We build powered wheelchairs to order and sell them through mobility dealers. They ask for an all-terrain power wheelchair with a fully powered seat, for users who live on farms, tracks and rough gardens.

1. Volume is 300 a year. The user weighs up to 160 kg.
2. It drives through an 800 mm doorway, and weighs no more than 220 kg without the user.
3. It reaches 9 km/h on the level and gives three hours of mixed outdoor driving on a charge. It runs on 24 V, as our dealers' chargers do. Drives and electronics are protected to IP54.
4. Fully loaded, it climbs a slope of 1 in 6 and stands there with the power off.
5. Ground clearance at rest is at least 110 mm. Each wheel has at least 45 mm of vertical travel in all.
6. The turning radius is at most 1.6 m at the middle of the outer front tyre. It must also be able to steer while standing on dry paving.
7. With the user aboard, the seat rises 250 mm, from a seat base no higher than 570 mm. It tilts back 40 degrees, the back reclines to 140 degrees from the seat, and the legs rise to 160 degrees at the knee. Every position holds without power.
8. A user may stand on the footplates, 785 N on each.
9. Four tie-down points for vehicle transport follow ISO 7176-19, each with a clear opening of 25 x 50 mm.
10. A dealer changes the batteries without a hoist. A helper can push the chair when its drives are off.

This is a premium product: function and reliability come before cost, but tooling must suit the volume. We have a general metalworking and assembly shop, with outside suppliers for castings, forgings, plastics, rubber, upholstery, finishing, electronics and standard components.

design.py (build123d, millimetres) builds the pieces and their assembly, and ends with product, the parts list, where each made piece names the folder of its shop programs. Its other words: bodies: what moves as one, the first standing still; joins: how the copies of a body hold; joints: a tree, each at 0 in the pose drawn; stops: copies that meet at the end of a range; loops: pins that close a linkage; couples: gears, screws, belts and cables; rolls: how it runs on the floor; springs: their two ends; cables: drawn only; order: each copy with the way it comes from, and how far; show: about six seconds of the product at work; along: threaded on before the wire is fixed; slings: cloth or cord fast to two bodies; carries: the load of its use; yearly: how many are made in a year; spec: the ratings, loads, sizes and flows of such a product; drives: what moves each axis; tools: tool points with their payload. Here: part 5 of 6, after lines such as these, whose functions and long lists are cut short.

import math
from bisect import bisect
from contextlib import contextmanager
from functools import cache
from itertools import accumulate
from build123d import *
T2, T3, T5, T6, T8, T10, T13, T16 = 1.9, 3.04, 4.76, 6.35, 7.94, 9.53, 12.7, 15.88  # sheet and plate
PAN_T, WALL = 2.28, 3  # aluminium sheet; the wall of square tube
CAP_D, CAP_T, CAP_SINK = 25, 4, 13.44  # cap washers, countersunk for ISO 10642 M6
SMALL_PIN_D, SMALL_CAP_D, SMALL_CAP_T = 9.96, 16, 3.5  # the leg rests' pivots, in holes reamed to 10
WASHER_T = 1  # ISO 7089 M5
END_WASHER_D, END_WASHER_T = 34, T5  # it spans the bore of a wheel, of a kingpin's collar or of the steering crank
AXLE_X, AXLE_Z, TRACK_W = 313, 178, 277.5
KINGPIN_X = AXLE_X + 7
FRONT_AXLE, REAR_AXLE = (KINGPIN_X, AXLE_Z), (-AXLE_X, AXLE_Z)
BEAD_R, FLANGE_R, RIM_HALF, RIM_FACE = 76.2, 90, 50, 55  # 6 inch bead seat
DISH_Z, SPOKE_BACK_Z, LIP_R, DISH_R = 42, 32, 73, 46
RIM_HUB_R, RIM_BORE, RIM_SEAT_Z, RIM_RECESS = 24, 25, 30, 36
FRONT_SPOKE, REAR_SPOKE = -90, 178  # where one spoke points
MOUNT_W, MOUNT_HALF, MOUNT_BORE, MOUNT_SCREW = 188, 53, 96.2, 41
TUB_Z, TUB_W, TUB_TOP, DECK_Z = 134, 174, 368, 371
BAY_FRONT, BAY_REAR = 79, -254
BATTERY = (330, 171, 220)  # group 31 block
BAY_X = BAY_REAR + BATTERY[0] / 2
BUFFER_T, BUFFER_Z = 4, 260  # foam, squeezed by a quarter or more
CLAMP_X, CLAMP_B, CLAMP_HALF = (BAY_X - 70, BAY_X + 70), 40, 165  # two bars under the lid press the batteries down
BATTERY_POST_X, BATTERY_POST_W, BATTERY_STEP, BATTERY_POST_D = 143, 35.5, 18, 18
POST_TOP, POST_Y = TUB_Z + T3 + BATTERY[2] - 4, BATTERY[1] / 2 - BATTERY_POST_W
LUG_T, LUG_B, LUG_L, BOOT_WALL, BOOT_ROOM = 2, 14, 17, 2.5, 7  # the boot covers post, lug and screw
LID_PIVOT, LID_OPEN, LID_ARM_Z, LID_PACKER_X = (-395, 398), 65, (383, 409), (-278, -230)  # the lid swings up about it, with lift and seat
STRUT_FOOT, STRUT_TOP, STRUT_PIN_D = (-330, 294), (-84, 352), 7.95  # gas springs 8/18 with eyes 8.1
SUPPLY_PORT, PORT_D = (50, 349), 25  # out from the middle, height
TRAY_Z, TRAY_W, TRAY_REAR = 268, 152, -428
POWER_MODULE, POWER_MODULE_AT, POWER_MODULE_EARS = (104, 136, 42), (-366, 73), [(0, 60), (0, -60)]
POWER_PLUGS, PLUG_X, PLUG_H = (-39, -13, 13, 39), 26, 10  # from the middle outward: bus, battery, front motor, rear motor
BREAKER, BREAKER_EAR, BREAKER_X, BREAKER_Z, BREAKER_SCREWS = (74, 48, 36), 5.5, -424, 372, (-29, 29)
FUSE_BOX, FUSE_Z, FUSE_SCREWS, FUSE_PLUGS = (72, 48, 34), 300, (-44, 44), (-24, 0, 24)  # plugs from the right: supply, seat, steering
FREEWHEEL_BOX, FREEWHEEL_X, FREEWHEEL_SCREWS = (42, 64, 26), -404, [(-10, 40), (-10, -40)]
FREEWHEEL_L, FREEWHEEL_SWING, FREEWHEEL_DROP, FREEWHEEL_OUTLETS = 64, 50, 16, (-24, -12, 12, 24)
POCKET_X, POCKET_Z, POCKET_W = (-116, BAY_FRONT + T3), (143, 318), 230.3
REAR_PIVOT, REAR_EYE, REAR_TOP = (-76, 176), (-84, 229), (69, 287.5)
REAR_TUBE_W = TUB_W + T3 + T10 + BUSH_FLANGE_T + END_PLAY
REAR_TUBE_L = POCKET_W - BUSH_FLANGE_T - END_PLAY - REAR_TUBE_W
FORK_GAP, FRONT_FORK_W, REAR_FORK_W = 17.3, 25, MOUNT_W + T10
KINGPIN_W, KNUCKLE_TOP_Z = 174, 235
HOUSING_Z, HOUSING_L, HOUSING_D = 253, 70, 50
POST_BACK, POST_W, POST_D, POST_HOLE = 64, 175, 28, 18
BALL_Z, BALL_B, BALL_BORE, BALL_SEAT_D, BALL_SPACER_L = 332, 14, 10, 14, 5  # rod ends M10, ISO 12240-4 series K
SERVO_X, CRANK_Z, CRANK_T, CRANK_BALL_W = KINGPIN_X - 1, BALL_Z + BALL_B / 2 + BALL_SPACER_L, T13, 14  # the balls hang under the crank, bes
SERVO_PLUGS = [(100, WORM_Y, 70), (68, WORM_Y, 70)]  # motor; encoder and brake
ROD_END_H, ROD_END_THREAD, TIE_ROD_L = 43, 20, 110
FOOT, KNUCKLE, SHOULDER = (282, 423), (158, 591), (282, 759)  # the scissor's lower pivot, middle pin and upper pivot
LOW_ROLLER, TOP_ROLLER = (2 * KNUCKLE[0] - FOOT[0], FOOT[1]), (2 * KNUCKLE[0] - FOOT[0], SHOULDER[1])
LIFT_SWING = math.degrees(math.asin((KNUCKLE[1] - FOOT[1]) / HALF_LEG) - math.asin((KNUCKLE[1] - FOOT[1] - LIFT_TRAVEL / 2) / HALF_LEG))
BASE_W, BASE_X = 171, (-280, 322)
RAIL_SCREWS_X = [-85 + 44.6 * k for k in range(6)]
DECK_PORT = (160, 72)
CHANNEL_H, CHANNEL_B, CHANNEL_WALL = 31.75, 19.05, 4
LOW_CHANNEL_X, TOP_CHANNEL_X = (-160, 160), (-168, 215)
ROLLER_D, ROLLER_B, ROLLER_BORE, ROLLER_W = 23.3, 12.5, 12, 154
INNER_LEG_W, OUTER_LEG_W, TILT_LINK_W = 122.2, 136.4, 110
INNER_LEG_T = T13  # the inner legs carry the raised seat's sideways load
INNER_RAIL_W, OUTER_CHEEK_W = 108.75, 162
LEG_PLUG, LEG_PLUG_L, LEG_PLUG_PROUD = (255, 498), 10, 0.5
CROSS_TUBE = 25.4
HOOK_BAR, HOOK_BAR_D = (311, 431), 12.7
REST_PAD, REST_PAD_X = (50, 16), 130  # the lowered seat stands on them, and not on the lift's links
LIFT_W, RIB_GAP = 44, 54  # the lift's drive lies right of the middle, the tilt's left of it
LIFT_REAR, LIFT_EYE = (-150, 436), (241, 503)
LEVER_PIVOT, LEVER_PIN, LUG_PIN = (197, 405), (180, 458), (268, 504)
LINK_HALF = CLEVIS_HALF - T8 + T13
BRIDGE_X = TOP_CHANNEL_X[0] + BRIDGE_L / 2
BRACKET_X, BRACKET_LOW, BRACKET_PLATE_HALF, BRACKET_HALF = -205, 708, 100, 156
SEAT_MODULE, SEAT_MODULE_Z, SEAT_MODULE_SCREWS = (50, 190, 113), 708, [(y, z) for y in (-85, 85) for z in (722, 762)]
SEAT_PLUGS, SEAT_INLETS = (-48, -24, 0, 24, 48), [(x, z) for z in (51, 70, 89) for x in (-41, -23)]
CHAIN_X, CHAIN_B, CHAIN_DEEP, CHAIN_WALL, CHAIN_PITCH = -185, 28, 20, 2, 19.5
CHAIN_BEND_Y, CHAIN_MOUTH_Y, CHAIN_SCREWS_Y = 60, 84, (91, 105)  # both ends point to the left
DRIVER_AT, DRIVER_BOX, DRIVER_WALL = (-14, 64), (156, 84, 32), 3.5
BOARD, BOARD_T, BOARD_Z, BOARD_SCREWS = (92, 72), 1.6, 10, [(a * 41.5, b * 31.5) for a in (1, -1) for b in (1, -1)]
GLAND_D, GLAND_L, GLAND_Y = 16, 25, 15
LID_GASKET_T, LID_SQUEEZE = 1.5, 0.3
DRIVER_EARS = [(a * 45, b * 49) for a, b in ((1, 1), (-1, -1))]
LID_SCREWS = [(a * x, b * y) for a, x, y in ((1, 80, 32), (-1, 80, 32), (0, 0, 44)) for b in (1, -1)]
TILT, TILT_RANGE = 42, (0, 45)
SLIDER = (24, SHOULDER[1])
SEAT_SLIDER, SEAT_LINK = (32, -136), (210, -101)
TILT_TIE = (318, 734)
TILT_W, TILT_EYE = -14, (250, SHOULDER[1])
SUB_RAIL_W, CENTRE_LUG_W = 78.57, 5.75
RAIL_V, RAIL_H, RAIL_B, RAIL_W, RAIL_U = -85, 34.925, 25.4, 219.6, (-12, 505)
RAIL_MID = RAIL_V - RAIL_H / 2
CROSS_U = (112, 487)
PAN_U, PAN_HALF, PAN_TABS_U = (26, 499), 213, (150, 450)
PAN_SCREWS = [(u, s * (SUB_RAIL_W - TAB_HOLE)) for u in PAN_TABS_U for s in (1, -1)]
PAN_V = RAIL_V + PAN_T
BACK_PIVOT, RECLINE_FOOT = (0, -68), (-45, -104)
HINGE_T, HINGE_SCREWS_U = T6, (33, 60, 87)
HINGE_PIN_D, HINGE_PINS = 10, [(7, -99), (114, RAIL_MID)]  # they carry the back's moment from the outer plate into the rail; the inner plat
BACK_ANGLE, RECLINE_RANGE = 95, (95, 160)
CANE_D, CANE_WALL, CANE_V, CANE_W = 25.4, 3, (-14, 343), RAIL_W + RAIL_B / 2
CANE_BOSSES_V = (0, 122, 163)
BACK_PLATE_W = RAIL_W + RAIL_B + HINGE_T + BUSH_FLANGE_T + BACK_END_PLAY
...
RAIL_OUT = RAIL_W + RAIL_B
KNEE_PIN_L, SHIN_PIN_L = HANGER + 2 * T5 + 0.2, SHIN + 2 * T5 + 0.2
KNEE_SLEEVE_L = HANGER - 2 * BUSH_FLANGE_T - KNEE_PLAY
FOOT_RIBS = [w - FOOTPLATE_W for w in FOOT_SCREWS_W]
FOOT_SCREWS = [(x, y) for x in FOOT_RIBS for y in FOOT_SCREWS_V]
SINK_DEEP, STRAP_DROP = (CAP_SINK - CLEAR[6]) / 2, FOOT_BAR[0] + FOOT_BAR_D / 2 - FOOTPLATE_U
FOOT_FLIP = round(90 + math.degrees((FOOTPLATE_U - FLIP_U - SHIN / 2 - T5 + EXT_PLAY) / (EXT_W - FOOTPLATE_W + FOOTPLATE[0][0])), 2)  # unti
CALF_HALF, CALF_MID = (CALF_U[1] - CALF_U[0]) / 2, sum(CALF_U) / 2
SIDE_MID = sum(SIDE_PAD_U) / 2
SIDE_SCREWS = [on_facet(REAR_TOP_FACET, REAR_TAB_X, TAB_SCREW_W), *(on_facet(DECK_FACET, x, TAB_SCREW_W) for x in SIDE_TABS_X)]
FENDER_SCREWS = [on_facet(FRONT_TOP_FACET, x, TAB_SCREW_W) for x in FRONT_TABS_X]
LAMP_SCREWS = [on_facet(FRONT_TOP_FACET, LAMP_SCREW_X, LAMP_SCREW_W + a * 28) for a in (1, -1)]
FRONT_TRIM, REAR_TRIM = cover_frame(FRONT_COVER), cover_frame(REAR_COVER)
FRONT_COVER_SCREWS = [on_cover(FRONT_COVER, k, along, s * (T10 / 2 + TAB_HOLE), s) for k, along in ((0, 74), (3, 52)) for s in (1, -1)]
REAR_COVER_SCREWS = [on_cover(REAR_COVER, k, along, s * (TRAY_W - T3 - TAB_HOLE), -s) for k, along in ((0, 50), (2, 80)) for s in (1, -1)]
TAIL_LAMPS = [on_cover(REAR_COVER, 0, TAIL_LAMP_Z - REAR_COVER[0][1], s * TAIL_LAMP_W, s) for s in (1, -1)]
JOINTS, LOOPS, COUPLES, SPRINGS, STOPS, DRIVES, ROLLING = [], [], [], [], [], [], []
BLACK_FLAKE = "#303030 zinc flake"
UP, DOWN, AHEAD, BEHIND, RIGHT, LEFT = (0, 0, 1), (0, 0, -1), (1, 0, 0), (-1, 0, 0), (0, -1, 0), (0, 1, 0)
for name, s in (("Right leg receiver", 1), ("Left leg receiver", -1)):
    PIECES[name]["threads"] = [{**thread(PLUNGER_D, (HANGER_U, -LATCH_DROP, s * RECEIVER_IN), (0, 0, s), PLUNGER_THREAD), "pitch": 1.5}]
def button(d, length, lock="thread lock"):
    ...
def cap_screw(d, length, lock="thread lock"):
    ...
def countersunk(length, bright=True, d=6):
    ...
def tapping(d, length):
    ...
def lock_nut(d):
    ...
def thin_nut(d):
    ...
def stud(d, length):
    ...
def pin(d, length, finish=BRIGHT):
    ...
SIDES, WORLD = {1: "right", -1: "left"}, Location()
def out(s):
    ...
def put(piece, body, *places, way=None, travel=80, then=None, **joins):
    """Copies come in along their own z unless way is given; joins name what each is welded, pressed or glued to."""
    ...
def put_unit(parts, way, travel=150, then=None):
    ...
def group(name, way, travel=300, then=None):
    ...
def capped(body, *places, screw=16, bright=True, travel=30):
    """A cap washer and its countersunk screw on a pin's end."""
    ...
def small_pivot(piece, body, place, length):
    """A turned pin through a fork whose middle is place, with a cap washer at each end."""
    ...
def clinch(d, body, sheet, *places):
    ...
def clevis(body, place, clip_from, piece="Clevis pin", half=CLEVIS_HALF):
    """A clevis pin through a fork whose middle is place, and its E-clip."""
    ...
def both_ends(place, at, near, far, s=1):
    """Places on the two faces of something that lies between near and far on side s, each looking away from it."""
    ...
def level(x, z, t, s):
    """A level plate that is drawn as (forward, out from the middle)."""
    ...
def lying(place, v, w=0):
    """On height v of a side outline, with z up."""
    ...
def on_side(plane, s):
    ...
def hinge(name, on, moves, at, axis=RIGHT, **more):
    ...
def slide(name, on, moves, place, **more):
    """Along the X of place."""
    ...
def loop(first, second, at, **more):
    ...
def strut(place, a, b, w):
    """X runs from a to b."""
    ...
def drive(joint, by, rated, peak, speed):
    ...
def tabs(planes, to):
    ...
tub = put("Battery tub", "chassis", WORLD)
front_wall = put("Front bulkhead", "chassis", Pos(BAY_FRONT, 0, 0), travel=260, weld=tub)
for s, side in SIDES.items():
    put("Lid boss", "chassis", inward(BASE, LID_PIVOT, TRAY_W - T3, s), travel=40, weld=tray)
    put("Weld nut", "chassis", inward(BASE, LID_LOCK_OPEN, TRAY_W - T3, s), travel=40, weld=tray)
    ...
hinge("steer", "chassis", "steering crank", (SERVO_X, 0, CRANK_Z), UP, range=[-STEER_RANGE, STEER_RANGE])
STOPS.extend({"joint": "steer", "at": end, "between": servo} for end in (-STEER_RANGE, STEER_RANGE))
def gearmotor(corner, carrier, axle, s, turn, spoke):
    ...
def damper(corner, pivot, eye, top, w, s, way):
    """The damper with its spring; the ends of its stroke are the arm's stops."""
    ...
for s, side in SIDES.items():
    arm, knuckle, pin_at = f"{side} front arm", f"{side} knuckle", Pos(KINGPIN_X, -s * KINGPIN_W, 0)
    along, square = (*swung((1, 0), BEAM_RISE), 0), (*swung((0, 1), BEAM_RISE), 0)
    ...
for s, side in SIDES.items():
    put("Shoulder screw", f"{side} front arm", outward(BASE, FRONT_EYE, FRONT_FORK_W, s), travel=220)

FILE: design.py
for s, side in SIDES.items():
    arm, knuckle, pin_at = f"{side} front arm", f"{side} knuckle", Pos(KINGPIN_X, -s * KINGPIN_W, 0)
    with group(knuckle, DOWN, 250):
        upright = put("Knuckle plate", knuckle, flat_at(BASE, MOUNT_W, T10, s))
        top = put("Knuckle top", knuckle, level(KINGPIN_X, KNUCKLE_TOP_Z, T16, s), way=UP, weld=upright)
        put("Steering post", knuckle, Pos(KINGPIN_X - POST_BACK, -s * POST_W, KNUCKLE_TOP_Z), weld=top)
        put("Kingpin", knuckle, pin_at * Pos(0, 0, KNUCKLE_TOP_Z), way=DOWN, travel=200)
        put("Kingpin collar", knuckle, pin_at * Pos(0, 0, KNUCKLE_TOP_Z + T16), travel=100)
        hinge(f"{side} kingpin", arm, knuckle, spot(pin_at, w=HOUSING_Z), UP)
        gearmotor(f"{side} front", knuckle, FRONT_AXLE, s, 0, FRONT_SPOKE)
    put("Kingpin collar", knuckle, pin_at * Pos(0, 0, KINGPIN_TOP - COLLAR_L), travel=150)
    put("End washer", knuckle, pin_at * Pos(0, 0, KINGPIN_TOP), travel=150)
    put(button(10, 20), knuckle, pin_at * Pos(0, 0, KINGPIN_TOP + END_WASHER_T), travel=150)

with group("steering linkage", UP):
    put("Steering crank", "steering crank", Pos(SERVO_X, 0, CRANK_Z))
    for s, side in SIDES.items():
        tie_rod, knuckle, inner, outer = f"{side} tie rod", f"{side} knuckle", *(Pos(KINGPIN_X - POST_BACK, -s * w, BALL_Z) for w in (CRANK_BALL_W, POST_W))
        put("Ball spacer", "steering crank", inner * Pos(0, 0, BALL_B / 2), way=DOWN)
        with group(tie_rod, DOWN):
            put(stud(10, TIE_ROD_L), tie_rod, outward(BASE, (KINGPIN_X - POST_BACK, BALL_Z), (CRANK_BALL_W + POST_W + TIE_ROD_L) / 2, s))
            for ball, carrier, k in ((inner, "steering crank", s), (outer, knuckle, -s)):
                eye = ball * Rot(0, 0, -90 * k)
                put(thin_nut(10), tie_rod, eye * Pos(ROD_END_H, 0, 0) * Rot(0, 90, 0), way=out(-k))
                put_unit([("Rod end", tie_rod, eye), ("Rod end ball", carrier, eye)], out(-k))
        put(button(10, 30), "steering crank", inner * Pos(0, 0, -BALL_B / 2) * Rot(180, 0, 0))
        JOINTS.append({"name": tie_rod, "type": "ball", "on": "steering crank", "moves": tie_rod, "at": spot(inner), "axis": UP})
        loop(knuckle, tie_rod, spot(outer), type="ball", axis=UP)
put("End washer", "steering crank", Pos(SERVO_X, 0, CRANK_Z + CRANK_T), travel=150)
put(button(10, 20), "steering crank", Pos(SERVO_X, 0, CRANK_Z + CRANK_T + END_WASHER_T), travel=150)

for s, side in SIDES.items():
    put(button(10, 30), f"{side} knuckle", Pos(KINGPIN_X - POST_BACK, -s * POST_W, BALL_Z + BALL_B / 2), travel=150)

    arm = f"{side} rear arm"
    damper(f"{side} rear", REAR_PIVOT, REAR_EYE, REAR_TOP, REAR_FORK_W, s, BEHIND)
    put("Long shoulder screw", "chassis", outward(BASE, REAR_TOP, REAR_FORK_W, s))
    with group(arm, BEHIND, 450):
        blade = put("Rear arm", arm, flat_at(BASE, MOUNT_W, T10, s))
        tube = put("Rear pivot tube", arm, outward(BASE, REAR_PIVOT, REAR_TUBE_W, s), weld=blade)
        put("Rear damper horn", arm, flat_at(BASE, REAR_FORK_W + FORK_GAP, T13, s), way=out(s), weld=tube)
        put("Pivot bush", arm, *both_ends(BASE, REAR_PIVOT, REAR_TUBE_W, REAR_TUBE_W + REAR_TUBE_L, s), press=tube)
        put("Rear pivot sleeve", "chassis", outward(BASE, REAR_PIVOT, TUB_W + T3 + T10, s))
        gearmotor(f"{side} rear", arm, REAR_AXLE, s, 180, REAR_SPOKE)
    put(cap_screw(10, 60), "chassis", outward(BASE, REAR_PIVOT, POCKET_W + T3, s))
    put("Shoulder screw", arm, outward(BASE, REAR_EYE, REAR_FORK_W, s))

# ---------------------------------------------------------------- supply
fuse_at = pointing(WORLD, (BAY_REAR - T3, 0, FUSE_Z), BEHIND, RIGHT)
put("Fuse box", "chassis", fuse_at, travel=40, then=(0, 0, 200))
put(lock_nut(5), "chassis", *(fuse_at * Pos(x, 0, BREAKER_EAR) for x in FUSE_SCREWS), travel=250)
freewheel_at = Pos(FREEWHEEL_X, 0, TRAY_Z)
freewheel = put_unit([("Freewheel case", "chassis", freewheel_at), ("Freewheel lever", "freewheel lever", freewheel_at * Rot(0, 0, -FREEWHEEL_SWING / 2))], DOWN)
put(lock_nut(5), "chassis", *(freewheel_at * pointing(WORLD, (*at, -BREAKER_EAR), DOWN) for at in FREEWHEEL_SCREWS), travel=150)

hinge("freewheel", "chassis", "freewheel lever", spot(freewheel_at, w=-FREEWHEEL_DROP), UP, range=[0, FREEWHEEL_SWING], holds_by=freewheel)
STOPS.extend({"joint": "freewheel", "at": end, "between": freewheel} for end in (0, FREEWHEEL_SWING))
for s in SIDES:
    module_at = Pos(POWER_MODULE_AT[0], s * POWER_MODULE_AT[1], TRAY_Z + T3)
    put("Power module", "chassis", module_at, travel=54, then=[(10, -s * 30, 0), (0, 0, 150)])
    put(button(5, 10), "chassis", *(module_at * Pos(*at, 5) for at in POWER_MODULE_EARS), travel=200)
    put("Battery buffer", "chassis", pointing(WORLD, (BAY_X, s * TUB_W, BUFFER_Z), (0, -s, 0), AHEAD), way=UP, travel=160, glue=tub)
    put("Battery buffer", "chassis", pointing(WORLD, (BAY_FRONT, s * BATTERY[1] / 2, BUFFER_Z), BEHIND, LEFT), way=UP, travel=160, glue=front_wall)
batteries = {s: put("Battery", "chassis", Pos(BAY_X, s * BATTERY[1] / 2, TUB_Z + T3) * Rot(0, 0, 180 * (s > 0)), travel=300) for s in SIDES}
put("Fuse link", "chassis", Pos(BAY_X + BATTERY_POST_X, 0, POST_TOP))
for s, battery in batteries.items():
    terminals = [Pos(BAY_X + a * BATTERY_POST_X, s * POST_Y, POST_TOP) * Rot(0, 0, turn) for a, turn in ((-1, 180), (1, -90 * s))]
    put("Cable lug", "chassis", terminals[0])
    put("Terminal screw", "chassis", *(terminal * Pos(0, 0, LUG_T) for terminal in terminals))
    put("Terminal boot", "chassis", *terminals, clamp=battery)
breaker_at = pointing(WORLD, (BREAKER_X, 0, BREAKER_Z), AHEAD, LEFT)
put("Circuit breaker", "chassis", breaker_at, travel=30, then=(0, 0, 100))
put(lock_nut(5), "chassis", *(breaker_at * Pos(x, 0, BREAKER_EAR) for x in BREAKER_SCREWS), travel=30, then=(0, 0, 100))

# ---------------------------------------------------------------- lift base, lever and actuator
# The lift base is the lid of the battery tub, and is drawn screwed shut. To reach the batteries: press the breaker, lift the leg rests off, take off both end covers, unplug servo
# and tail lamps, undo four screws (the front ones from the wheel wells, so the seat may be down) and swing lid, lift, seat and side panels up by the hook bars, with 100 N.
# Two gas springs carry the rest; they are fitted with the lid open. Two of the screws lock it there, and each battery lifts straight out by its handles.
with group("lift base", UP):
    deck = put("Lift base", "chassis", WORLD)
    clinch(4, "chassis", deck, *(pointing(WORLD, (*moved(DRIVER_AT, at), DECK_Z), DOWN) for at in DRIVER_EARS))
    clinch(5, "chassis", deck, *(pointing(WORLD, (CHAIN_X, y, DECK_Z), DOWN) for y in CHAIN_SCREWS_Y))
    put("Weld nut", "chassis", *(Pos(x, y, FLOOR_Z) for x, y in DECK_SCREWS if x > 0), weld=deck)
    tabs([on_side(plane, s) for plane in SIDE_SCREWS + FENDER_SCREWS for s in SIDES], deck)
    cross = put("Base cross tube", "chassis", BASE * Pos(FOOT[0], FLOOR_Z + CROSS_TUBE / 2, 0), way=UP, weld=deck)
    for s in SIDES:
        lug = put("Foot lug", "chassis", flat_at(BASE, OUTER_LEG_W, T8, s), way=UP, weld=deck + cross)
        packer = put("Lid packer", "chassis", flat_at(BASE, BASE_W - T13, T13, s), way=UP, weld=deck)
        put("Lid arm", "chassis", flat_at(BASE, LID_ARM_W, T5, s), way=UP, weld=packer)
        strut_lug = put("Strut lug", "chassis", flat_at(BASE, BASE_W + T3, T8, s), way=out(s), weld=deck)
        put("Strut pin", "chassis", outward(BASE, STRUT_TOP, STRUT_W, s), weld=strut_lug)
        put("Hook bar", "chassis", outward(BASE, HOOK_BAR, 0, s), way=out(-s), weld=lug + deck)
        web = put("Tie down web", "chassis", flat_at(TIE_DOWN, BASE_W + T3, T8, s), way=out(s), weld=deck)
        put("Tie down plate", "chassis", TIE_DOWN * (Rot(90, 0, 0) if s > 0 else Pos(0, -T10, 0) * Rot(-90, 0, 0)), way=out(s), weld=web + deck)
    put("Drive rib", "chassis", *(BASE * Pos(0, 0, w) for w in RIBS_W), way=UP, weld=deck + cross)
    for x in CLAMP_X:
        bar = put("Clamp bar", "chassis", Pos(x, 0, DECK_Z - T8), way=DOWN, weld=deck)
        put("Battery pad", "chassis", *(Pos(x, s * BATTERY[1] / 2, DECK_Z - T8) * Rot(180, 0, 0) for s in SIDES), glue=bar)
    put("Grommet", "chassis", Pos(*DECK_PORT, FLOOR_Z))
for s in SIDES:
    clevis("chassis", outward(BASE, LID_PIVOT, LID_PIN_W, s), 90 * s)
    strut_at = strut(BASE, STRUT_TOP, STRUT_FOOT, s * (STRUT_W + STRUT_PIN_L / 2))
    put_unit([("Gas spring tube", "chassis", strut_at), ("Gas spring rod", "chassis", strut_at)], out(s))
    ends = [outward(BASE, at, STRUT_W + STRUT_PIN_L, s) for at in (STRUT_FOOT, STRUT_TOP)]
    put("Small cap washer", "chassis", *ends)
    put(countersunk(12, False, 5), "chassis", *(end * Pos(0, 0, SMALL_CAP_T) for end in ends))
for x, y in DECK_SCREWS:
    if x > 0:
        put(cap_screw(10, 20, "nylon patch"), "chassis", pointing(WORLD, (x, y, DECK_Z - T3), DOWN), travel=28, then=(0, math.copysign(250, y), 0))
put(cap_screw(10, 20, "nylon patch"), "chassis", *(Pos(x, y, FLOOR_Z) for x, y in DECK_SCREWS if x < 0), travel=120)

driver_at = Pos(*DRIVER_AT, FLOOR_Z)
with group("steering driver", UP):
    box = put("Driver box", "chassis", driver_at)
    put("Steering board", "chassis", driver_at * Pos(0, 0, BOARD_Z))
    put(tapping(2.9, 9.5), "chassis", *(driver_at * Pos(*at, BOARD_Z + BOARD_T) for at in BOARD_SCREWS))
    put("Cable gland", "chassis", *(driver_at * seat.location for seat in GLAND_SEATS))
    lid_at = driver_at * Pos(0, 0, DRIVER_BOX[2] + LID_GASKET_T - LID_SQUEEZE)
    put("Driver gasket", "chassis", driver_at * Pos(0, 0, DRIVER_BOX[2]))
    put("Driver lid", "chassis", lid_at)
    put(tapping(2.9, 13), "chassis", *(lid_at * Pos(*at, T3) for at in LID_SCREWS))
put(cap_screw(4, 10, "nylon patch"), "chassis", *(driver_at * Pos(*at, DRIVER_WALL) for at in DRIVER_EARS), travel=120)

LIFT_MID = BASE * Pos(0, 0, LIFT_W)
with group("lift lever", UP):
    lever = put("Lift lever", "lift lever", LIFT_MID * Pos(0, 0, -T13 / 2))
    hub = put("Lever hub", "lift lever", LIFT_MID * Pos(*LEVER_PIVOT, -LEVER_HUB_L / 2), weld=lever)
    put("Pivot bush", "lift lever", *both_ends(LIFT_MID, LEVER_PIVOT, -LEVER_HUB_L / 2, LEVER_HUB_L / 2), press=hub)
    put("Link bush", "lift lever", LIFT_MID * Pos(*LEVER_PIN, -6), press=lever)
lift_at = strut(LIFT_MID, LIFT_REAR, LIFT_EYE, 0)
lift_unit = put_unit([("Lift actuator", "lift actuator", lift_at), ("Lift rod", "lift rod", lift_at)], UP)
for at in (LEVER_PIVOT, LIFT_REAR):
    put("Rib pin", "chassis", LIFT_MID * Pos(*at, -RIB_PIN_L / 2), travel=75, then=(0, 0, 100))
    capped("chassis", *both_ends(LIFT_MID, at, -RIB_PIN_L / 2, RIB_PIN_L / 2), bright=False, travel=18)
clevis("lift rod", LIFT_MID * Pos(*LIFT_EYE), 90)

# ---------------------------------------------------------------- scissor
def track(x, z, w, s):
    return pointing(BASE, (x, z, s * w), AHEAD, (0, -s, 0))


def roller(name, carrier, at, w, s, frame_body):
    put("Roller", name, outward(BASE, at, w, s))
    hinge(name, carrier, name, spot(BASE, at, s * w))


lower_tracks = {}
with group("scissor", AHEAD, 10, then=(0, 0, 200)):
    torque_tube = put("Torque tube", "inner legs", BASE * Pos(*FOOT))
    lug = put("Lift lug", "inner legs", LIFT_MID * Pos(0, 0, -T13 / 2), travel=150, weld=torque_tube)
    put("Torque fin", "inner legs", BASE * Pos(FOOT[0], FOOT[1] + T10 / 2) * Rot(90, 0, 0), way=AHEAD, weld=torque_tube + lug)
    put("Link bush", "inner legs", LIFT_MID * Pos(*LUG_PIN, -6), travel=150, press=lug)
    hinge("lift", "chassis", "inner legs", spot(BASE, FOOT), LEFT, range=[-round(LIFT_SWING, 2), 0])
    for s, side in SIDES.items():
        outer_leg = f"{side} outer leg"
        leg = put("Inner leg", "inner legs", flat_at(BASE, INNER_LEG_W, INNER_LEG_T, s), way=out(s), weld=torque_tube)
        put("Upper roller stud", "inner legs", outward(BASE, TOP_ROLLER, INNER_LEG_W + INNER_LEG_T, s), weld=leg)
        put("Pivot bush", "inner legs", outward(BASE, FOOT, INNER_LEG_W + INNER_LEG_T, s), press=leg)
        put(pin(10, LEG_PLUG_L), "inner legs", outward(BASE, LEG_PLUG, INNER_LEG_W + INNER_LEG_T + LEG_PLUG_PROUD - LEG_PLUG_L, s), press=leg)
        with group(outer_leg, out(s)):
            leg = put(outer_leg.capitalize(), outer_leg, flat_at(BASE, OUTER_LEG_W, T10, s))
            put("Lower roller stud", outer_leg, outward(BASE, LOW_ROLLER, OUTER_LEG_W + T10, s), weld=leg)
            put("Pivot bush", outer_leg, *(inward(BASE, at, OUTER_LEG_W, s) for at in (KNUCKLE, SHOULDER)), press=leg)
        put("Scissor pin", "inner legs", outward(BASE, KNUCKLE, INNER_LEG_W, s))
        capped("inner legs", *both_ends(BASE, KNUCKLE, INNER_LEG_W, INNER_LEG_W + KNUCKLE_PIN_L, s), screw=12)
        hinge(outer_leg, "inner legs", outer_leg, spot(BASE, KNUCKLE, s * OUTER_LEG_W))
        roller(f"{side} lower roller", outer_leg, LOW_ROLLER, ROLLER_W, s, "chassis")
        roller(f"{side} upper roller", "inner legs", TOP_ROLLER, ROLLER_W, s, "upper frame")
        lower_tracks[s] = put("Lower track", "chassis", track(0, FOOT[1], BASE_W, s), way=BEHIND, travel=300)
        loop("chassis", outer_leg, spot(BASE, LOW_ROLLER, s * ROLLER_W), type="slot", along=AHEAD)
put("Foot shaft", "chassis", BASE * Pos(*FOOT), travel=400)
capped("chassis", *(outward(BASE, FOOT, FOOT_HALF, s) for s in SIDES), travel=100)
for k in SIDES:
    put("Lift link", "lift links", flat_at(LIFT_MID, LINK_HALF - T13, T13, k), way=out(k), travel=50)
for at in (LEVER_PIN, LUG_PIN):
    clevis("lift links", LIFT_MID * Pos(*at), 90, "Long clevis pin", LINK_HALF)
hinge("lift lever", "chassis", "lift lever", spot(LIFT_MID, LEVER_PIVOT))
hinge("lift links", "lift lever", "lift links", spot(LIFT_MID, LEVER_PIN))
loop("inner legs", "lift links", spot(LIFT_MID, LUG_PIN))
hinge("lift actuator", "chassis", "lift actuator", spot(lift_at))
slide("lift rod", "lift actuator", "lift rod", lift_at)
loop("lift lever", "lift rod", spot(LIFT_MID, LIFT_EYE))
drive("lift", lift_unit, 1000, 1250, 3)  # 8 kN on 127 mm

for s, lower in lower_tracks.items():
    put("Washer", "chassis", *(outward(BASE, (x, FOOT[1]), BASE_W + T3, s) for x in RAIL_SCREWS_X))
    put(button(5, 8), "chassis", *(outward(BASE, (x, FOOT[1]), BASE_W + T3 + WASHER_T, s) for x in RAIL_SCREWS_X))
    put("Rest pad", "chassis", Pos(REST_PAD_X, -s * (BASE_W - CHANNEL_B / 2), FOOT[1] + CHANNEL_H / 2), glue=lower)

# ---------------------------------------------------------------- upper frame and tilt links
TOP_MID = sum(TOP_CHANNEL_X) / 2
with group("upper frame", AHEAD, 230, then=(0, 0, 100)):
    top_tube = put("Upper cross tube", "upper frame", BASE * Pos(*SHOULDER))
    put("Tapped rod lug", "upper frame", BASE * Pos(0, 0, TILT_W - FORK_GAP / 2 - T10), travel=160, weld=top_tube)
    put("Plain rod lug", "upper frame", BASE * Pos(0, 0, TILT_W + FORK_GAP / 2), travel=160, weld=top_tube)
    for s in SIDES:
        cheek = put("Upper cheek", "upper frame", flat_at(BASE, INNER_RAIL_W - T6, T6, s), way=out(s), weld=top_tube)
        inner = put("Upper track", "upper frame", track(TOP_MID, SHOULDER[1], INNER_RAIL_W, s), way=BEHIND, weld=cheek)
        bridge = put("Track bridge", "upper frame", level(BRIDGE_X, BRIDGE_Z, T8, s), way=UP, weld=inner)
        outer = put("Upper track", "upper frame", track(TOP_MID, SHOULDER[1], BASE_W, s), way=DOWN, weld=bridge)
        put("Upper cheek", "upper frame", flat_at(BASE, OUTER_CHEEK_W, T6, s), way=AHEAD, weld=outer)
with group("tilt links", way_of(SEAT, 1, 0, 0)):
    put("Tilt tie bar", "tilt links", BASE * Pos(*TILT_TIE))
    for s in SIDES:
        link = put("Tilt link", "tilt links", flat_at(BASE, TILT_LINK_W, T10, s), way=out(s))
        put("Pivot bush", "tilt links", *(inward(BASE, at, TILT_LINK_W, s) for at in (SHOULDER, TILT_PIN)), press=link)
        capped("tilt links", outward(BASE, TILT_TIE, TILT_HALF, s), screw=25, travel=60)
put("Shoulder spacer", "upper frame", *(outward(BASE, SHOULDER, w + T10 + 0.22, s) for w in (TILT_LINK_W, OUTER_LEG_W) for s in SIDES), way=UP)
put("Shoulder shaft", "upper frame", BASE * Pos(*SHOULDER), travel=400)
capped("upper frame", *(outward(BASE, SHOULDER, SHOULDER_HALF, s) for s in SIDES))
hinge("upper frame", "right outer leg", "upper frame", spot(BASE, SHOULDER, OUTER_LEG_W))
loop("upper frame", "inner legs", spot(BASE, TOP_ROLLER, ROLLER_W), type="slot", along=AHEAD)
hinge("tilt links", "upper frame", "tilt links", spot(BASE, SHOULDER, TILT_LINK_W))

# ---------------------------------------------------------------- seat frame and tilt actuator
SEAT_UP, SEAT_DOWN, SEAT_AHEAD = (way_of(SEAT, x, y, 0) for x, y in ((0, 1), (0, -1), (1, 0)))
tilt_at = strut(BASE, SLIDER, TILT_EYE, TILT_W)
slide("tilt actuator", "upper frame", "tilt actuator", tilt_at)
hinge("tilt", "tilt actuator", "seat", spot(tilt_at), range=[end - TILT for end in TILT_RANGE])
loop("tilt links", "seat", spot(BASE, TILT_PIN, TILT_LINK_W))
with group("seat frame", BEHIND, 500):
    bearers = put("Right seat bearer", "seat", flat_at(SEAT, SUB_RAIL_W, T10, 1))
    put("Tilt roller stud", "seat", outward(SEAT, SEAT_SLIDER, SUB_RAIL_W + T10, 1), weld=bearers)
    crosses = put("Seat cross tube", "seat", *(SEAT * Pos(u, RAIL_V - CROSS_TUBE / 2) for u in CROSS_U), way=SEAT_UP, weld=bearers)
    bearers += put("Left seat bearer", "seat", flat_at(SEAT, SUB_RAIL_W, T10, -1), way=SEAT_DOWN, weld=crosses)
    for s, bearer in zip(SIDES, bearers):
        put("Tilt boss", "seat", outward(SEAT, SEAT_LINK, SUB_RAIL_W + T10, s), weld=[bearer])
        put("Panel tab", "seat", *(pointing(SEAT, (u, RAIL_V - T5, s * SUB_RAIL_W), (0, 1, 0), (s, 0, 0)) for u in PAN_TABS_U), weld=[bearer])
    put("Axle lug", "seat", flat_at(SEAT, CENTRE_LUG_W, T6, 1), way=SEAT_DOWN, weld=crosses[:1])
    rails = {s: put("Seat rail", "seat", pointing(SEAT, (0, RAIL_MID, s * (RAIL_W + RAIL_B / 2)), AHEAD, (0, 1, 0)), way=out(s), weld=crosses) for s in SIDES}
    put("Accessory plate", "seat", flat_at(SEAT, CANE_W - T5 / 2, T5, -1), way=SEAT_DOWN, weld=rails[-1])
    for s, rail in rails.items():
        put("Rail sleeve", "seat", *(outward(SEAT, (u, RAIL_MID), RAIL_W, s) for u in HINGE_SCREWS_U), weld=rail)
        put("Tapped sleeve", "seat", *(outward(SEAT, (u, RAIL_MID), RAIL_W, s) for u in RECEIVER_SCREWS_U), weld=rail)
        put("Inner hinge plate", "seat", flat_at(SEAT, RAIL_W - T5, T5, s), way=SEAT_UP, weld=rail)
        put("Seat rail plug", "seat", pointing(SEAT, (RAIL_U[1], RAIL_MID, s * CANE_W), AHEAD, (0, 1, 0)), press=rail)
    tilt_unit = put_unit([("Tilt actuator", "tilt actuator", tilt_at), ("Tilt rod", "upper frame", tilt_at)], DOWN)
    put("Tilt axle", "seat", outward(SEAT, SEAT_SLIDER, SUB_RAIL_W + T10, -1), travel=250)
    capped("seat", outward(SEAT, SEAT_SLIDER, CENTRE_LUG_W + T6, 1))
    for s, side in SIDES.items():
        roller(f"{side} tilt roller", "seat", SLIDER, TILT_ROLLER_W, s, "upper frame")
put("Shoulder screw", "upper frame", BASE * Pos(*TILT_EYE, TILT_W - FORK_GAP / 2), travel=55, then=(0, 0, -100))
for s in SIDES:
    put("Tilt pin", "seat", inward(SEAT, SEAT_LINK, SUB_RAIL_W + TILT_PIN_L, s), travel=60, then=tuple(Vector(SEAT_UP) * 100))
    capped("seat", *both_ends(SEAT, SEAT_LINK, SUB_RAIL_W, SUB_RAIL_W + TILT_PIN_L, s), screw=12)
pan = put("Seat pan", "seat", lying(SEAT, RAIL_V))
put(button(5, 8), "seat", *(pointing(SEAT, (u, PAN_V, w), (0, 1, 0)) for u, w in PAN_SCREWS))
drive("tilt", tilt_unit, 650, 780, 2.5)  # 10 kN on 65 mm
STOPS.extend({"joint": "tilt", "at": -TILT, "between": [bearer, *top_tube]} for bearer in bearers)  # they carry a user who stands on the footplates

chain = put("Cable chain", "upper frame", Pos(CHAIN_X, 0, 0), travel=500)
put(button(5, 8), "chassis", *(Pos(CHAIN_X, y, FLOOR_Z + CHAIN_WALL) for y in CHAIN_SCREWS_Y))
with group("seat module", UP):
    bracket = put("Module bracket", "upper frame", WORLD)
    clinch(5, "upper frame", bracket, *(pointing(WORLD, (BRACKET_X + T3, y, z), AHEAD) for y, z in SEAT_MODULE_SCREWS), *(Pos(CHAIN_X, y, BRACKET_Z + T3) for y in CHAIN_SCREWS_Y))
    put("Seat module", "upper frame", Pos(BRACKET_X, 0, SEAT_MODULE_Z), way=BEHIND)
    put(button(5, 10), "upper frame", *(pointing(WORLD, (BRACKET_X - 5, y, z), BEHIND) for y, z in SEAT_MODULE_SCREWS))
put("Track tie", "upper frame", Pos(0, 0, BRACKET_Z + T3))
put(button(6, 20), "upper frame", *(Pos(*at, BRACKET_Z + T3 + T10) for at in TRACK_TIE_SCREWS))
put(button(5, 8), "upper frame", *(pointing(WORLD, (CHAIN_X, y, BRACKET_Z - CHAIN_WALL), DOWN) for y in CHAIN_SCREWS_Y))

# ---------------------------------------------------------------- back
BACK_AHEAD, BACK_BEHIND, BACK_UP = (way_of(BACK, x, y, 0) for x, y in ((1, 0), (-1, 0), (0, 1)))
for s in SIDES:
    hinge_plate = put(f"{SIDES[s].capitalize()} hinge plate", "seat", SEAT * Pos(0, 0, s * RAIL_OUT), way=out(s))
    put(pin(HINGE_PIN_D, 30, BLACK_FLAKE), "seat", *(outward(SEAT, at, RAIL_W + 0.5, s) for at in HINGE_PINS), press=rails[s] + hinge_plate)
    put(countersunk(45, False, 8), "seat", *(outward(SEAT, at, RAIL_OUT + HINGE_T, s) for at in HINGE_SCREWS))
    put(lock_nut(8), "seat", *(inward(SEAT, at, RAIL_W - T5, s) for at in HINGE_SCREWS), travel=14, then=tuple(Vector(SEAT_DOWN) * 150))
with group("back", BACK_UP):
    put("Back beam", "back", BACK * Pos(*BEAM_AT))
    for s, side in SIDES.items():
        with group(f"{side} cane", out(s)):
            cane = put("Cane", "back", pointing(BACK, (0, 0, s * CANE_W), (0, 1, 0), (0, 0, 1)))
            bosses = put("Cane boss", "back", *(outward(BACK, (0, v), RAIL_W, s) for v in CANE_BOSSES_V), weld=cane)
            put("Cane plate", "back", flat_at(BACK, CANE_W - T6 / 2, T6, s), way=BACK_BEHIND, weld=cane)
            bracket = put("Arm bracket", "back", flat_at(BACK, BACK_PLATE_W, T6, s), way=out(s), weld=bosses[1:])
            put("Arm pin", "back", outward(BACK, ARM_PIVOT, BACK_PLATE_W, s), weld=bracket)
            foot = put("Back plate", "back", flat_at(BACK, BACK_PLATE_W, T6, s), way=out(s), weld=bosses[:1])
            put("Cane plug", "back", pointing(BACK, (0, CANE_V[1], s * CANE_W), (0, 1, 0)), press=cane)
            put("Short pivot bush", "back", inward(BACK, PIVOT_ON_BACK, BACK_PLATE_W, s), press=foot)
            put(button(10, 20), "back", outward(BACK, (0, 0), BACK_PLATE_W + T6, s))
            put("Curved link", "back", flat_at(BACK, BACK_PLATE_W + T6, T5, s), way=out(s))
            put(button(8, 12), "back", *(outward(BACK, at, BACK_PLATE_W + T6 + T5, s) for at in (LINK_LOW, LINK_TOP)))
        put(cap_screw(6, 20), "back", *(outward(BACK, moved(BEAM_AT, at), CANE_W + T6 / 2, s) for at in BEAM_PORTS))
    shell = put("Back shell", "back", BACK, way=BACK_AHEAD)
    put(button(6, 12), "back", *(pointing(BACK, (PAD_U, BEAM_AT[1], w), AHEAD) for w in SHELL_SCREWS_W))
    put(button(10, 20), "back", *(inward(BACK, (0, CANE_BOSSES_V[1]), RAIL_W - PAN_T, s) for s in SIDES))
    socket_at, stem_at = (pointing(BACK, (u, 0, 0), (0, 1, 0), AHEAD) for u in (HEAD_SOCKET_U, HEAD_U))
    foot_at = lying(BACK, BEAM_TOP) * Pos(BEAM_AT[0], 0)
    with group("head socket", BACK_BEHIND):
        foot = put("Head foot", "back", foot_at)
        socket = put("Head socket", "back", socket_at, weld=foot)
        put("Knob nut", "back", pointing(BACK, (SHELL_U - HEAD_TUBE, KNOB_V, 0), BEHIND), weld=socket)  # an unplated nut, coated with the socket
    put(button(6, 20), "back", *(foot_at * Pos(*at, T5) for at in HEAD_FOOT_SCREWS))
for s in SIDES:
    put("Back pin", "seat", outward(SEAT, BACK_PIVOT, RAIL_W - T5, s))
    capped("seat", *both_ends(SEAT, BACK_PIVOT, RAIL_W - T5, RAIL_W - T5 + BACK_PIN_L, s), screw=12, bright=False)
# The seat module reads both encoders and holds tilt plus back angle to 160 degrees at any height: the back then clears the module, and the arm brackets the wheel arches
hinge("recline", "seat", "back", spot(SEAT, BACK_PIVOT), range=[end - BACK_ANGLE for end in RECLINE_RANGE], after={"tilt": -TILT})

# One actuator holds each cane, so that neither armrest's load has to cross the beam
RECLINE_AT = {s: strut(SEAT, RECLINE_TOP, RECLINE_FOOT, s * CANE_W) for s in SIDES}
for s, side in SIDES.items():
    case, ram = f"{side} recline actuator", f"{side} recline rod"
    with group(case, BACK_BEHIND, 250):
        recline_unit = put_unit([("Recline actuator", case, RECLINE_AT[s]), ("Recline rod", ram, RECLINE_AT[s])], BACK_BEHIND)
        put("Recline sleeve", "seat", outward(SEAT, RECLINE_FOOT, RAIL_W, s))
    clevis(case, outward(SEAT, RECLINE_TOP, CANE_W, s), 180)
    put(countersunk(45, False, 8), "seat", outward(SEAT, RECLINE_FOOT, RAIL_OUT + HINGE_T, s))
    put(lock_nut(8), "seat", inward(SEAT, RECLINE_FOOT, RAIL_W - T5, s), travel=30)
    hinge(case, "back", case, spot(RECLINE_AT[s]))
    slide(ram, case, ram, RECLINE_AT[s])
    loop("seat", ram, spot(SEAT, RECLINE_FOOT, s * CANE_W))
    drive("recline", recline_unit, 370, 460, 3.5)  # 8 kN on 47 mm; a push-up on the armrests asks 300 N m of each

with group("headrest", BACK_UP):
    put("Head post", "back", stem_at)
    for s in SIDES:
        put("Head link", "back", flat_at(BACK, HEAD_POST / 2, T5, s), way=out(s))
    with group("head pad", BACK_AHEAD):
        lug = put("Head lug", "back", BACK * Pos(0, 0, -T13 / 2))
        face = put("Head plate", "back", pointing(BACK, (HEAD_BACK_U - T3, HEAD_PLATE_V, 0), AHEAD, DOWN), weld=lug)
        put("Head pad", "back", pointing(BACK, (0, 0, 0), AHEAD, DOWN), travel=120, glue=face)
    for d, length, places in ((6, 30, HEAD_LOW), (8, 35, [HEAD_TOP])):
        put(button(d, length), "back", *(outward(BACK, at, HEAD_POST / 2 + T5, 1) for at in places))
        put(lock_nut(d), "back", *(outward(BACK, at, HEAD_POST / 2 + T5, -1) for at in places))
put("Star knob", "back", pointing(BACK, (HEAD_U - HEAD_POST / 2 - 12, KNOB_V, 0), BEHIND))

# ---------------------------------------------------------------- leg rests
SHIN_UP, SHIN_AHEAD = way_of(SHIN_FRAME, 0, 1, 0), way_of(SHIN_FRAME, 1, 0, 0)
EXT_FRAME = SHIN_FRAME * Pos(0, EXT_PLAY)

for s, side in SIDES.items():
    rest, latch, shin, foot, case, ram = (f"{side} {name}" for name in ("leg rest", "latch", "shin", "footplate", "leg actuator", "leg rod"))
    mid, shin_mid, leg_at = SEAT * Pos(0, 0, s * LEG_W), SHIN_FRAME * Pos(0, 0, s * LEG_W), strut(SEAT, LEG_TOP, LEG_FOOT, s * LEG_W)
    contact_at, latch_at = lying(SEAT, RECEIVER_TOP, s * LEG_W), inward(SEAT, (HANGER_U, RAIL_MID - LATCH_DROP), RECEIVER_IN, s)
    receiver = put(f"{side.capitalize()} leg receiver", "seat", SEAT * Pos(0, RAIL_MID), way=out(s))
    put(countersunk(40, False, 8), "seat", *(outward(SEAT, (u, RAIL_MID), RAIL_OUT + RECEIVER_T, s) for u in RECEIVER_SCREWS_U[:2]))
    put(cap_screw(8, 30), "seat", outward(SEAT, (RECEIVER_SCREWS_U[2], RAIL_MID), RAIL_OUT + RECEIVER_SEAT, s))
    put("Leg socket", "seat", contact_at)
    put(cap_screw(4, 10, "nylon patch"), "seat", *(contact_at * Pos(CONTACT_MID, w, CONTACT_EAR) for w in CONTACT_SCREWS))
    with group(rest, SEAT_UP):
        hanger = put("Hanger", rest, mid)
        cheeks = [put("Knee cheek", rest, flat_at(mid, HANGER / 2, T5, k), way=out(k), weld=hanger)[0] for k in SIDES]
        put("Leg plug", rest, contact_at, way=SEAT_AHEAD)
        put(cap_screw(4, 30, "nylon patch"), rest, pointing(contact_at, (CONTACT_U[1] - 5.5, 0, CONTACT_SCREW_H), AHEAD))
        leg_unit = put_unit([("Leg actuator", case, leg_at), ("Leg rod", ram, leg_at)], SHIN_AHEAD)
        with group(shin, SHIN_UP):
            tube = put("Shin tube", shin, pointing(shin_mid, (0, 0, 0), AHEAD, UP))
            hub = put("Knee sleeve", shin, shin_mid * Pos(0, 0, -KNEE_SLEEVE_L / 2), weld=tube)
            lugs = {k: put("Shin lug", shin, flat_at(shin_mid, SHIN / 2, T5, k), way=out(k), weld=tube) for k in SIDES}
            put("Knee bush", shin, *both_ends(shin_mid, (0, 0), -KNEE_SLEEVE_L / 2, KNEE_SLEEVE_L / 2), press=hub)
            ext_mid = EXT_FRAME * Pos(0, 0, s * EXT_W)
            extension = put("Leg extension", shin, ext_mid, way=SHIN_AHEAD)
            put(button(6, 16), shin, pointing(ext_mid, (LENGTH_SCREW_U, EXT / 2 + SHIN_WALL, 0), (0, 1, 0)))
            put(button(6, 8), shin, outward(SHIN_FRAME, (SHIN_BOLT_U, 0), EXT_W + EXT / 2 + 8, s))
            put(button(5, 8), shin, *(pointing(ext_mid, (u, k * EXT / 2, 0), (0, k, 0)) for u in STRAP_SCREWS_U for k in SIDES))  # for a calf or heel strap
            board = put("Side board", shin, flat_at(SHIN_FRAME, LEG_W + SHIN / 2, T5, s), way=out(s))
            calf_at = pointing(SHIN_FRAME, (CALF_MID, 0, 0), (-s, 0, 0), (0, 0, s))
            calf = put("Calf shell", shin, calf_at, way=out(-s))
            put(button(5, 30), shin, *(inward(SHIN_FRAME, (u, 0), LEG_W - SHIN / 2 - T3, s) for u in CALF_SCREWS_U))
            put("Calf pad", shin, calf_at, way=SHIN_UP, travel=160, glue=calf)
            put("Side pad", shin, pointing(SHIN_FRAME, (SIDE_MID, 0, s * (LEG_W + SHIN / 2)), (0, 0, s), (s, 0, 0)), glue=board)
            put("Shin cover", shin, shin_mid, way=SHIN_UP, glue=tube)
        for at in (KNEE, LEG_TOP):
            small_pivot("Knee pin", rest, mid * Pos(*at), KNEE_PIN_L)
        small_pivot("Shin pin", shin, shin_mid * Pos(*LEG_EYE), SHIN_PIN_L)
        put("Knee cap", rest, mid, way=SEAT_UP, glue=cheeks)
        with group(foot, SHIN_AHEAD):
            sole = pointing(EXT_FRAME, (FOOTPLATE_U, FOOT_BAR[1], s * FOOTPLATE_W), BEHIND, UP)
            bar = put("Foot bar", foot, outward(EXT_FRAME, FOOT_BAR, 0, s))
            knuckle = put("Foot hinge", foot, pointing(ext_mid, (FLIP_U, FOOT_BAR[1] + s * T16 / 2, 0), (0, -s, 0), AHEAD), way=way_of(sole, 0, 0, 1), weld=bar)
            put("Foot strap", foot, *(sole * Pos(x, 0, -STRAP_DROP - T8) for x in FOOT_RIBS), way=SHIN_AHEAD, weld=bar)
            tread = put("Footplate", foot, sole)
            put(countersunk(40), foot, *(sole * Pos(*at, 0) for at in FOOT_SCREWS))
        flip_at = pointing(ext_mid, (FLIP_U, FORK_V[0], 0), (0, 1, 0))
        wave = put("Wave washer", shin, flip_at * Pos(0, 0, T16 + 0.1), way=out(s), travel=40)
        put("Shoulder screw", shin, flip_at)
    plunger = put_unit([("Plunger body", "seat", latch_at), ("Plunger pin", latch, latch_at)], out(-s), 40, tuple(Vector(SEAT_UP) * 150))
    slide(latch, "seat", latch, latch_at * Rot(0, -90, 0), range=[0, PLUNGER_TRAVEL], holds_by=plunger)
    STOPS.extend({"joint": latch, "at": end, "between": plunger} for end in (0, PLUNGER_TRAVEL))
    slide(rest, "seat", rest, mid * Pos(HANGER_U, RAIL_MID) * Rot(0, 0, 90), range=[0, SOCKET_DEEP + 6], comes_out=True, after={latch: PLUNGER_TRAVEL})
    STOPS.append({"joint": rest, "at": 0, "between": hanger + receiver})
    hinge(foot, shin, foot, spot(flip_at), way_of(SHIN_FRAME, 0, s, 0), range=[0, FOOT_FLIP], holds_by=wave + knuckle)
    STOPS.extend([{"joint": foot, "at": 0, "between": knuckle + extension}, {"joint": foot, "at": FOOT_FLIP, "between": tread + lugs[-s]}])
    # The whole range is free with the seat raised; below that the seat module ends it at 117 degrees, 2 before the footplate meets cover or steered tyre
    hinge(f"{side} knee", rest, shin, spot(shin_mid), range=[end - KNEE_ANGLE for end in KNEE_RANGE])
    hinge(case, rest, case, spot(leg_at))
    slide(ram, case, ram, leg_at)
    loop(shin, ram, spot(shin_mid, LEG_EYE))
    drive(f"{side} knee", leg_unit, 84, 105, 6)  # 2 kN on 42 mm, over 220 to 298 between the pins; the user's whole weight on one footplate puts 6.7 kN on it at rest

# ---------------------------------------------------------------- armrests and joystick
RAIL_UNDER, RAIL_OVER = ARM_RAIL_V - ARM_RAIL / 2, ARM_RAIL_V + ARM_RAIL / 2
for s, side in SIDES.items():
    armrest, w = f"{side} armrest", s * ARM_RAIL_W
    stops = put(cap_screw(8, 8), "back", *(outward(BACK, at, BACK_PLATE_W + T6, s) for at in ARM_STOPS))
    with group(armrest, out(s)):
        blade = put("Arm plate", armrest, flat_at(SEAT, ARM_W, T10, s))
        hub = put("Arm hub", armrest, outward(SEAT, ARM_HUB, ARM_W, s), weld=blade)
        put("Arm bush", armrest, *both_ends(SEAT, ARM_HUB, ARM_W, ARM_W + ARM_HUB_L, s), press=hub)
        rail = put("Arm rail", armrest, SEAT * Pos(0, ARM_RAIL_V, w), way=out(s))
        put("Rail sleeve", armrest, *(outward(SEAT, (u, ARM_RAIL_V), ARM_W + T10, s) for u in ARM_SCREWS_U), weld=rail)
        put("Arm rail plug", armrest, *(pointing(SEAT, (u, ARM_RAIL_V, w), way, UP) for u, way in zip(ARM_RAIL_U, (BEHIND, AHEAD))), press=rail)
        put(button(8, 35), armrest, *(outward(SEAT, (u, ARM_RAIL_V), ARM_RAIL_W + ARM_RAIL / 2, s) for u in ARM_SCREWS_U))
        put(button(5, 8), armrest, outward(SEAT, ARM_SPARE_SCREW, ARM_W + T10, s))
        board = put("Arm board", armrest, lying(SEAT, RAIL_OVER, w))
        put(button(5, 30), armrest, *(pointing(SEAT, (u, RAIL_UNDER, w), (0, -1, 0)) for u in ARM_PAD_SCREWS_U))
        put("Arm pad", armrest, lying(SEAT, RAIL_OVER, w), glue=board)
        if s > 0:
            bar_under = RAIL_UNDER - STICK_BAR
            bar_at = pointing(SEAT, (0, RAIL_UNDER - STICK_BAR / 2, w), AHEAD, DOWN)
            put("Joystick bar", armrest, bar_at, way=SEAT_DOWN)
            put("Bus plug", armrest, lying(SEAT, bar_under, w), way=SEAT_DOWN)
            rear, front = (pointing(SEAT, (u, bar_under, w), (0, -1, 0)) for u in STICK_BAR_SCREWS_U)
            put("Washer", armrest, rear)
            put(cap_screw(5, 50), armrest, rear * Pos(0, 0, WASHER_T))
            put(cap_screw(5, 55), armrest, front * Pos(0, 0, PLUG_EAR))
            put("Joystick block", armrest, pointing(SEAT, (0, RAIL_UNDER, w), AHEAD, DOWN), way=SEAT_UP)
            stick_at = lying(SEAT, STICK_V, w) * Pos(*STICK_BALL)
            stick = put_unit([("Joystick module", armrest, lying(SEAT, STICK_V, w)), ("Joystick lever", "joystick lever", stick_at)], SEAT_UP)
            put(cap_screw(5, 60, "nylon patch"), armrest, *(pointing(SEAT, (u, bar_under, w), (0, -1, 0)) for u in STICK_SCREWS_U))
    cap_at = outward(SEAT, ARM_HUB, BACK_PLATE_W + ARM_PIN_L, s)
    put("Arm cap", "back", cap_at)
    put(countersunk(16, False), "back", cap_at * Pos(0, 0, CAP_T))
    put(f"{side.capitalize()} arm cover", armrest, SEAT * Pos(0, 0, s * (ARM_W + T10)), way=out(s))
    put(tapping(4.2, 19), armrest, *(inward(SEAT, at, ARM_W, s) for at in ARM_COVER_SCREWS))
    hinge(armrest, "back", armrest, spot(SEAT, ARM_HUB, s * ARM_W), range=[0, ARM_FLIP])
    STOPS.extend({"joint": armrest, "at": at, "between": [*blade, stop]} for at, stop in zip((0, ARM_FLIP), stops))
JOINTS.append({"name": "joystick", "type": "ball", "on": "right armrest", "moves": "joystick lever", "at": spot(stick_at), "axis": SEAT_UP, "range": [-15, 15], "holds_by": stick})

# ---------------------------------------------------------------- cushions
cushion = put("Seat cushion", "seat", lying(SEAT, PAN_V), travel=300, glue=pan)
put("Back pad", "back", pointing(BACK, (PAD_U, 0, 0), AHEAD, (0, 1, 0)), travel=300, glue=shell)

# ---------------------------------------------------------------- body panels and wheels
def panel_screws(planes, s=1):
    put("Panel washer", "chassis", *(on_side(plane, s) for plane in planes))
    put(button(5, 10, "nylon patch"), "chassis", *(on_side(plane, s) * Pos(0, 0, GASKET_T) for plane in planes))


for s, side in SIDES.items():
    hand = side.capitalize()
    put(f"{hand} lower plate", "chassis", BASE, way=out(s))
    put(button(5, 10), "chassis", *(outward(BASE, at, LOWER_PLATE_W + T2, s) for at in LOWER_SCREWS))
    put(f"{hand} side panel", "chassis", BASE, way=out(s), travel=150)
    with group(f"{side} fender", out(s)):
        put(f"{hand} fender", "chassis", BASE)
        put(f"{hand} headlamp", "chassis", BASE, way=DOWN)
        panel_screws(LAMP_SCREWS, s)
    panel_screws(SIDE_SCREWS + FENDER_SCREWS, s)
put("Front cover", "chassis", BASE * FRONT_TRIM.location, travel=200)
panel_screws(FRONT_COVER_SCREWS)
with group("rear cover", way_of(frame((0, 0), -6), -1, 0, 0)):
    put("Rear cover", "chassis", BASE * REAR_TRIM.location)
    for seat in (on_side(plane, 1) for plane in TAIL_LAMPS):
        put_unit([("Tail lamp gasket", "chassis", seat), ("Tail lamp", "chassis", seat * Pos(0, 0, GASKET_T))], way_of(seat, 0, 0, 1))
    put(lock_nut(10), "chassis", *(on_side(plane, 1) * Pos(0, 0, -SKIN) * Rot(180, 0, 0) for plane in TAIL_LAMPS))
panel_screws(REAR_COVER_SCREWS)

for s, side in SIDES.items():
    for end, axle, spoke in (("front", FRONT_AXLE, FRONT_SPOKE), ("rear", REAR_AXLE, REAR_SPOKE)):
        wheel, hub_at = f"{side} {end} wheel", outward(BASE, axle, TRACK_W, s) * Rot(0, 0, s * spoke)
        with group(wheel, out(s)):
            rim = put("Rim", wheel, hub_at)
            ROLLING.append([wheel, *put("Tyre", wheel, hub_at, way=out(-s), travel=160, press=rim)])
            put("Bead ring", wheel, hub_at * Pos(0, 0, -RIM_HALF - T5), way=out(-s))
            put(button(8, 20), wheel, *(hub_at * Pos(*at, -RIM_HALF - T5) * Rot(180, 0, 0) for at in RIM_RIBS))
        put("End washer", wheel, hub_at * Pos(0, 0, RIM_SEAT_Z))
        put(button(10, 20), wheel, hub_at * Pos(0, 0, RIM_SEAT_Z + END_WASHER_T))
        put("Hub cap", wheel, hub_at * Pos(0, 0, DISH_Z), snap=rim)


# ================================================================ cables
# Cable ties hold them to the body that each point names, except where they hang free; the ties are left out
CABLES = []


def cable(d, start, end, *points, finish="black rubber"):
    """It leaves along start, runs through points (body, place) and arrives along end."""
    places = [Vector(place) for _, place in points]
    runs = [b - a for a, b in zip(places, places[1:])]
    ways = [Vector(start), *(a.normalized() * b.length + b.normalized() * a.length for a, b in zip(runs, runs[1:])), Vector(end)]
    CABLES.append({"d": d, "finish": finish, "through": [[body, [round(v, 1) for v in place], [round(v, 3) for v in way.normalized()]] for (body, _), place, way in zip(points, places, ways)]})


def on(body, s, *points, place=BASE):
    """Points (forward, up, out on side s) that move with a body."""
    return [(body, spot(place, (x, z), s * w)) for x, z, w in points]


def hanging(body, s, *points, place=BASE):
    """Points without a tie: the lead hangs free from the tie before to the tie after, and is longer there than the joint ever parts them."""
    return on(body, s, *points, place=place)


def power_plug(s, k, along=0, across=0):
    return on("chassis", s, (POWER_MODULE_AT[0] + PLUG_X + along, TRAY_Z + T3 + POWER_MODULE[2] + PLUG_H, POWER_MODULE_AT[1] + POWER_PLUGS[k] + across))


def fuse_plug(k, along=0, across=0):
    return [("chassis", (BAY_REAR - T3 - 22 + along, FUSE_PLUGS[k] + across, FUSE_Z + FUSE_BOX[1] / 2 + PLUG_H))]


def breaker_stud(s, up=0):
    return on("chassis", s, (BREAKER_X + BREAKER[2], BREAKER_Z + up, 12))


def battery_lead(s, across=0, up=0):
    """From the lug on the rear terminal through its grommet."""
    return on("chassis", s, *((x, SUPPLY_PORT[1] + up, SUPPLY_PORT[0] + across) for x in (BAY_X - BATTERY_POST_X - LUG_L, BAY_REAR - 6)))


def motor_end(body, s, axle, at):
    return on(body, s, (axle[0] + math.copysign(at[0], axle[0]), axle[1], MOUNT_W + at[2]))


def freewheel_outlet(s, k):
    return on("chassis", s, (FREEWHEEL_X + FREEWHEEL_BOX[0] / 2 + 6, TRAY_Z - FREEWHEEL_DROP, FREEWHEEL_OUTLETS[k]))


def driver_gland(a, y):
    """From the plug on the board, out through the gland."""
    return [("chassis", (DRIVER_AT[0] + a * along, DRIVER_AT[1] + y, FLOOR_Z + GLAND_Z)) for along in (BOARD[0] / 2 - 3, DRIVER_BOX[0] / 2 + 10, DRIVER_BOX[0] / 2 + GLAND_L + 2)]


def servo_plug(k):
    return [("chassis", tuple(Vector(SERVO_PLUGS[k]) + (SERVO_X, 0, SERVO_Z)))]


def chain_run(x, off=0):
    """Through the chain from its lower mouth, x ahead of its middle and off toward the inside of the bend."""
    low, high = ([(CHAIN_MOUTH_Y, z - k * (CHAIN_R - off)), *(moved((CHAIN_BEND_Y, z), swung((0, -k * (CHAIN_R - off)), -k * a)) for a in (0, 30, 60, 90))]
                 for k, z in ((1, CHAIN_LOW + CHAIN_R), (-1, CHAIN_HIGH - CHAIN_R)))
    straight = [(CHAIN_Y + off, low[-1][1] + 20)], [(CHAIN_Y + off, high[-1][1] - 20)]
    return [(body, (CHAIN_X + x, *at)) for body, run in (("chassis", low + straight[0]), ("upper frame", straight[1] + high[::-1])) for at in run]


def seat_plug(k):
    return [("upper frame", (BRACKET_X - 2, SEAT_PLUGS[k], SEAT_MODULE_Z + SEAT_MODULE[2] - 14))]


def seat_inlet(k):
    return [("upper frame", (BRACKET_X + SEAT_INLETS[k][0], SEAT_MODULE[1] / 2 - 27 + PLUG_H, SEAT_MODULE_Z + SEAT_INLETS[k][1]))]


def tail_plug(s):
    return [("chassis", spot(on_side(TAIL_LAMPS[s < 0], 1), w=GASKET_T - TAIL_STUD))]


RED, PLUG_V = "#b01818 rubber", RAIL_UNDER - STICK_BAR - PLUG_DROP

# batteries, breaker and fuse box
cable(13, BEHIND, BEHIND, *battery_lead(1), *on("chassis", 1, (-291, 355, 46), (-325, 367, 30), (-356, 370, 17)), *breaker_stud(1), finish=RED)
cable(7, AHEAD, DOWN, *breaker_stud(-1, 3), *on("chassis", 1, (-359, 383, -3), (-337, 385, 28), (-332, 357, 55)), *power_plug(1, 1, 7), finish=RED)
cable(7, AHEAD, DOWN, *breaker_stud(-1, -3), *on("chassis", -1, (-360, 366, 25), (-348, 349, 51)), *power_plug(-1, 1, -7), finish=RED)
cable(6, AHEAD, DOWN, *breaker_stud(-1), *on("chassis", 1, (-344, 372, -5), (-301, 365, 17)), *fuse_plug(0, -4, -4), finish=RED)
cable(7, BEHIND, DOWN, *battery_lead(-1, 4, -2), *on("chassis", -1, (-296, 355, 58), (-318, 349, 59)), *power_plug(-1, 1, 7))
cable(7, BEHIND, DOWN, *battery_lead(-1, -4, -2), *on("chassis", 1, (-290, 357, -41), (-327, 394, -12), (-349, 391, 39), (-349, 355, 58)), *power_plug(1, 1, -7))
cable(6, BEHIND, DOWN, *battery_lead(-1, 0, 4.5), *on("chassis", 1, (-292, 362, -50), (-320, 376, -25), (-305, 376, 9), (-287, 356, 18)), *fuse_plug(0, -4, 4))
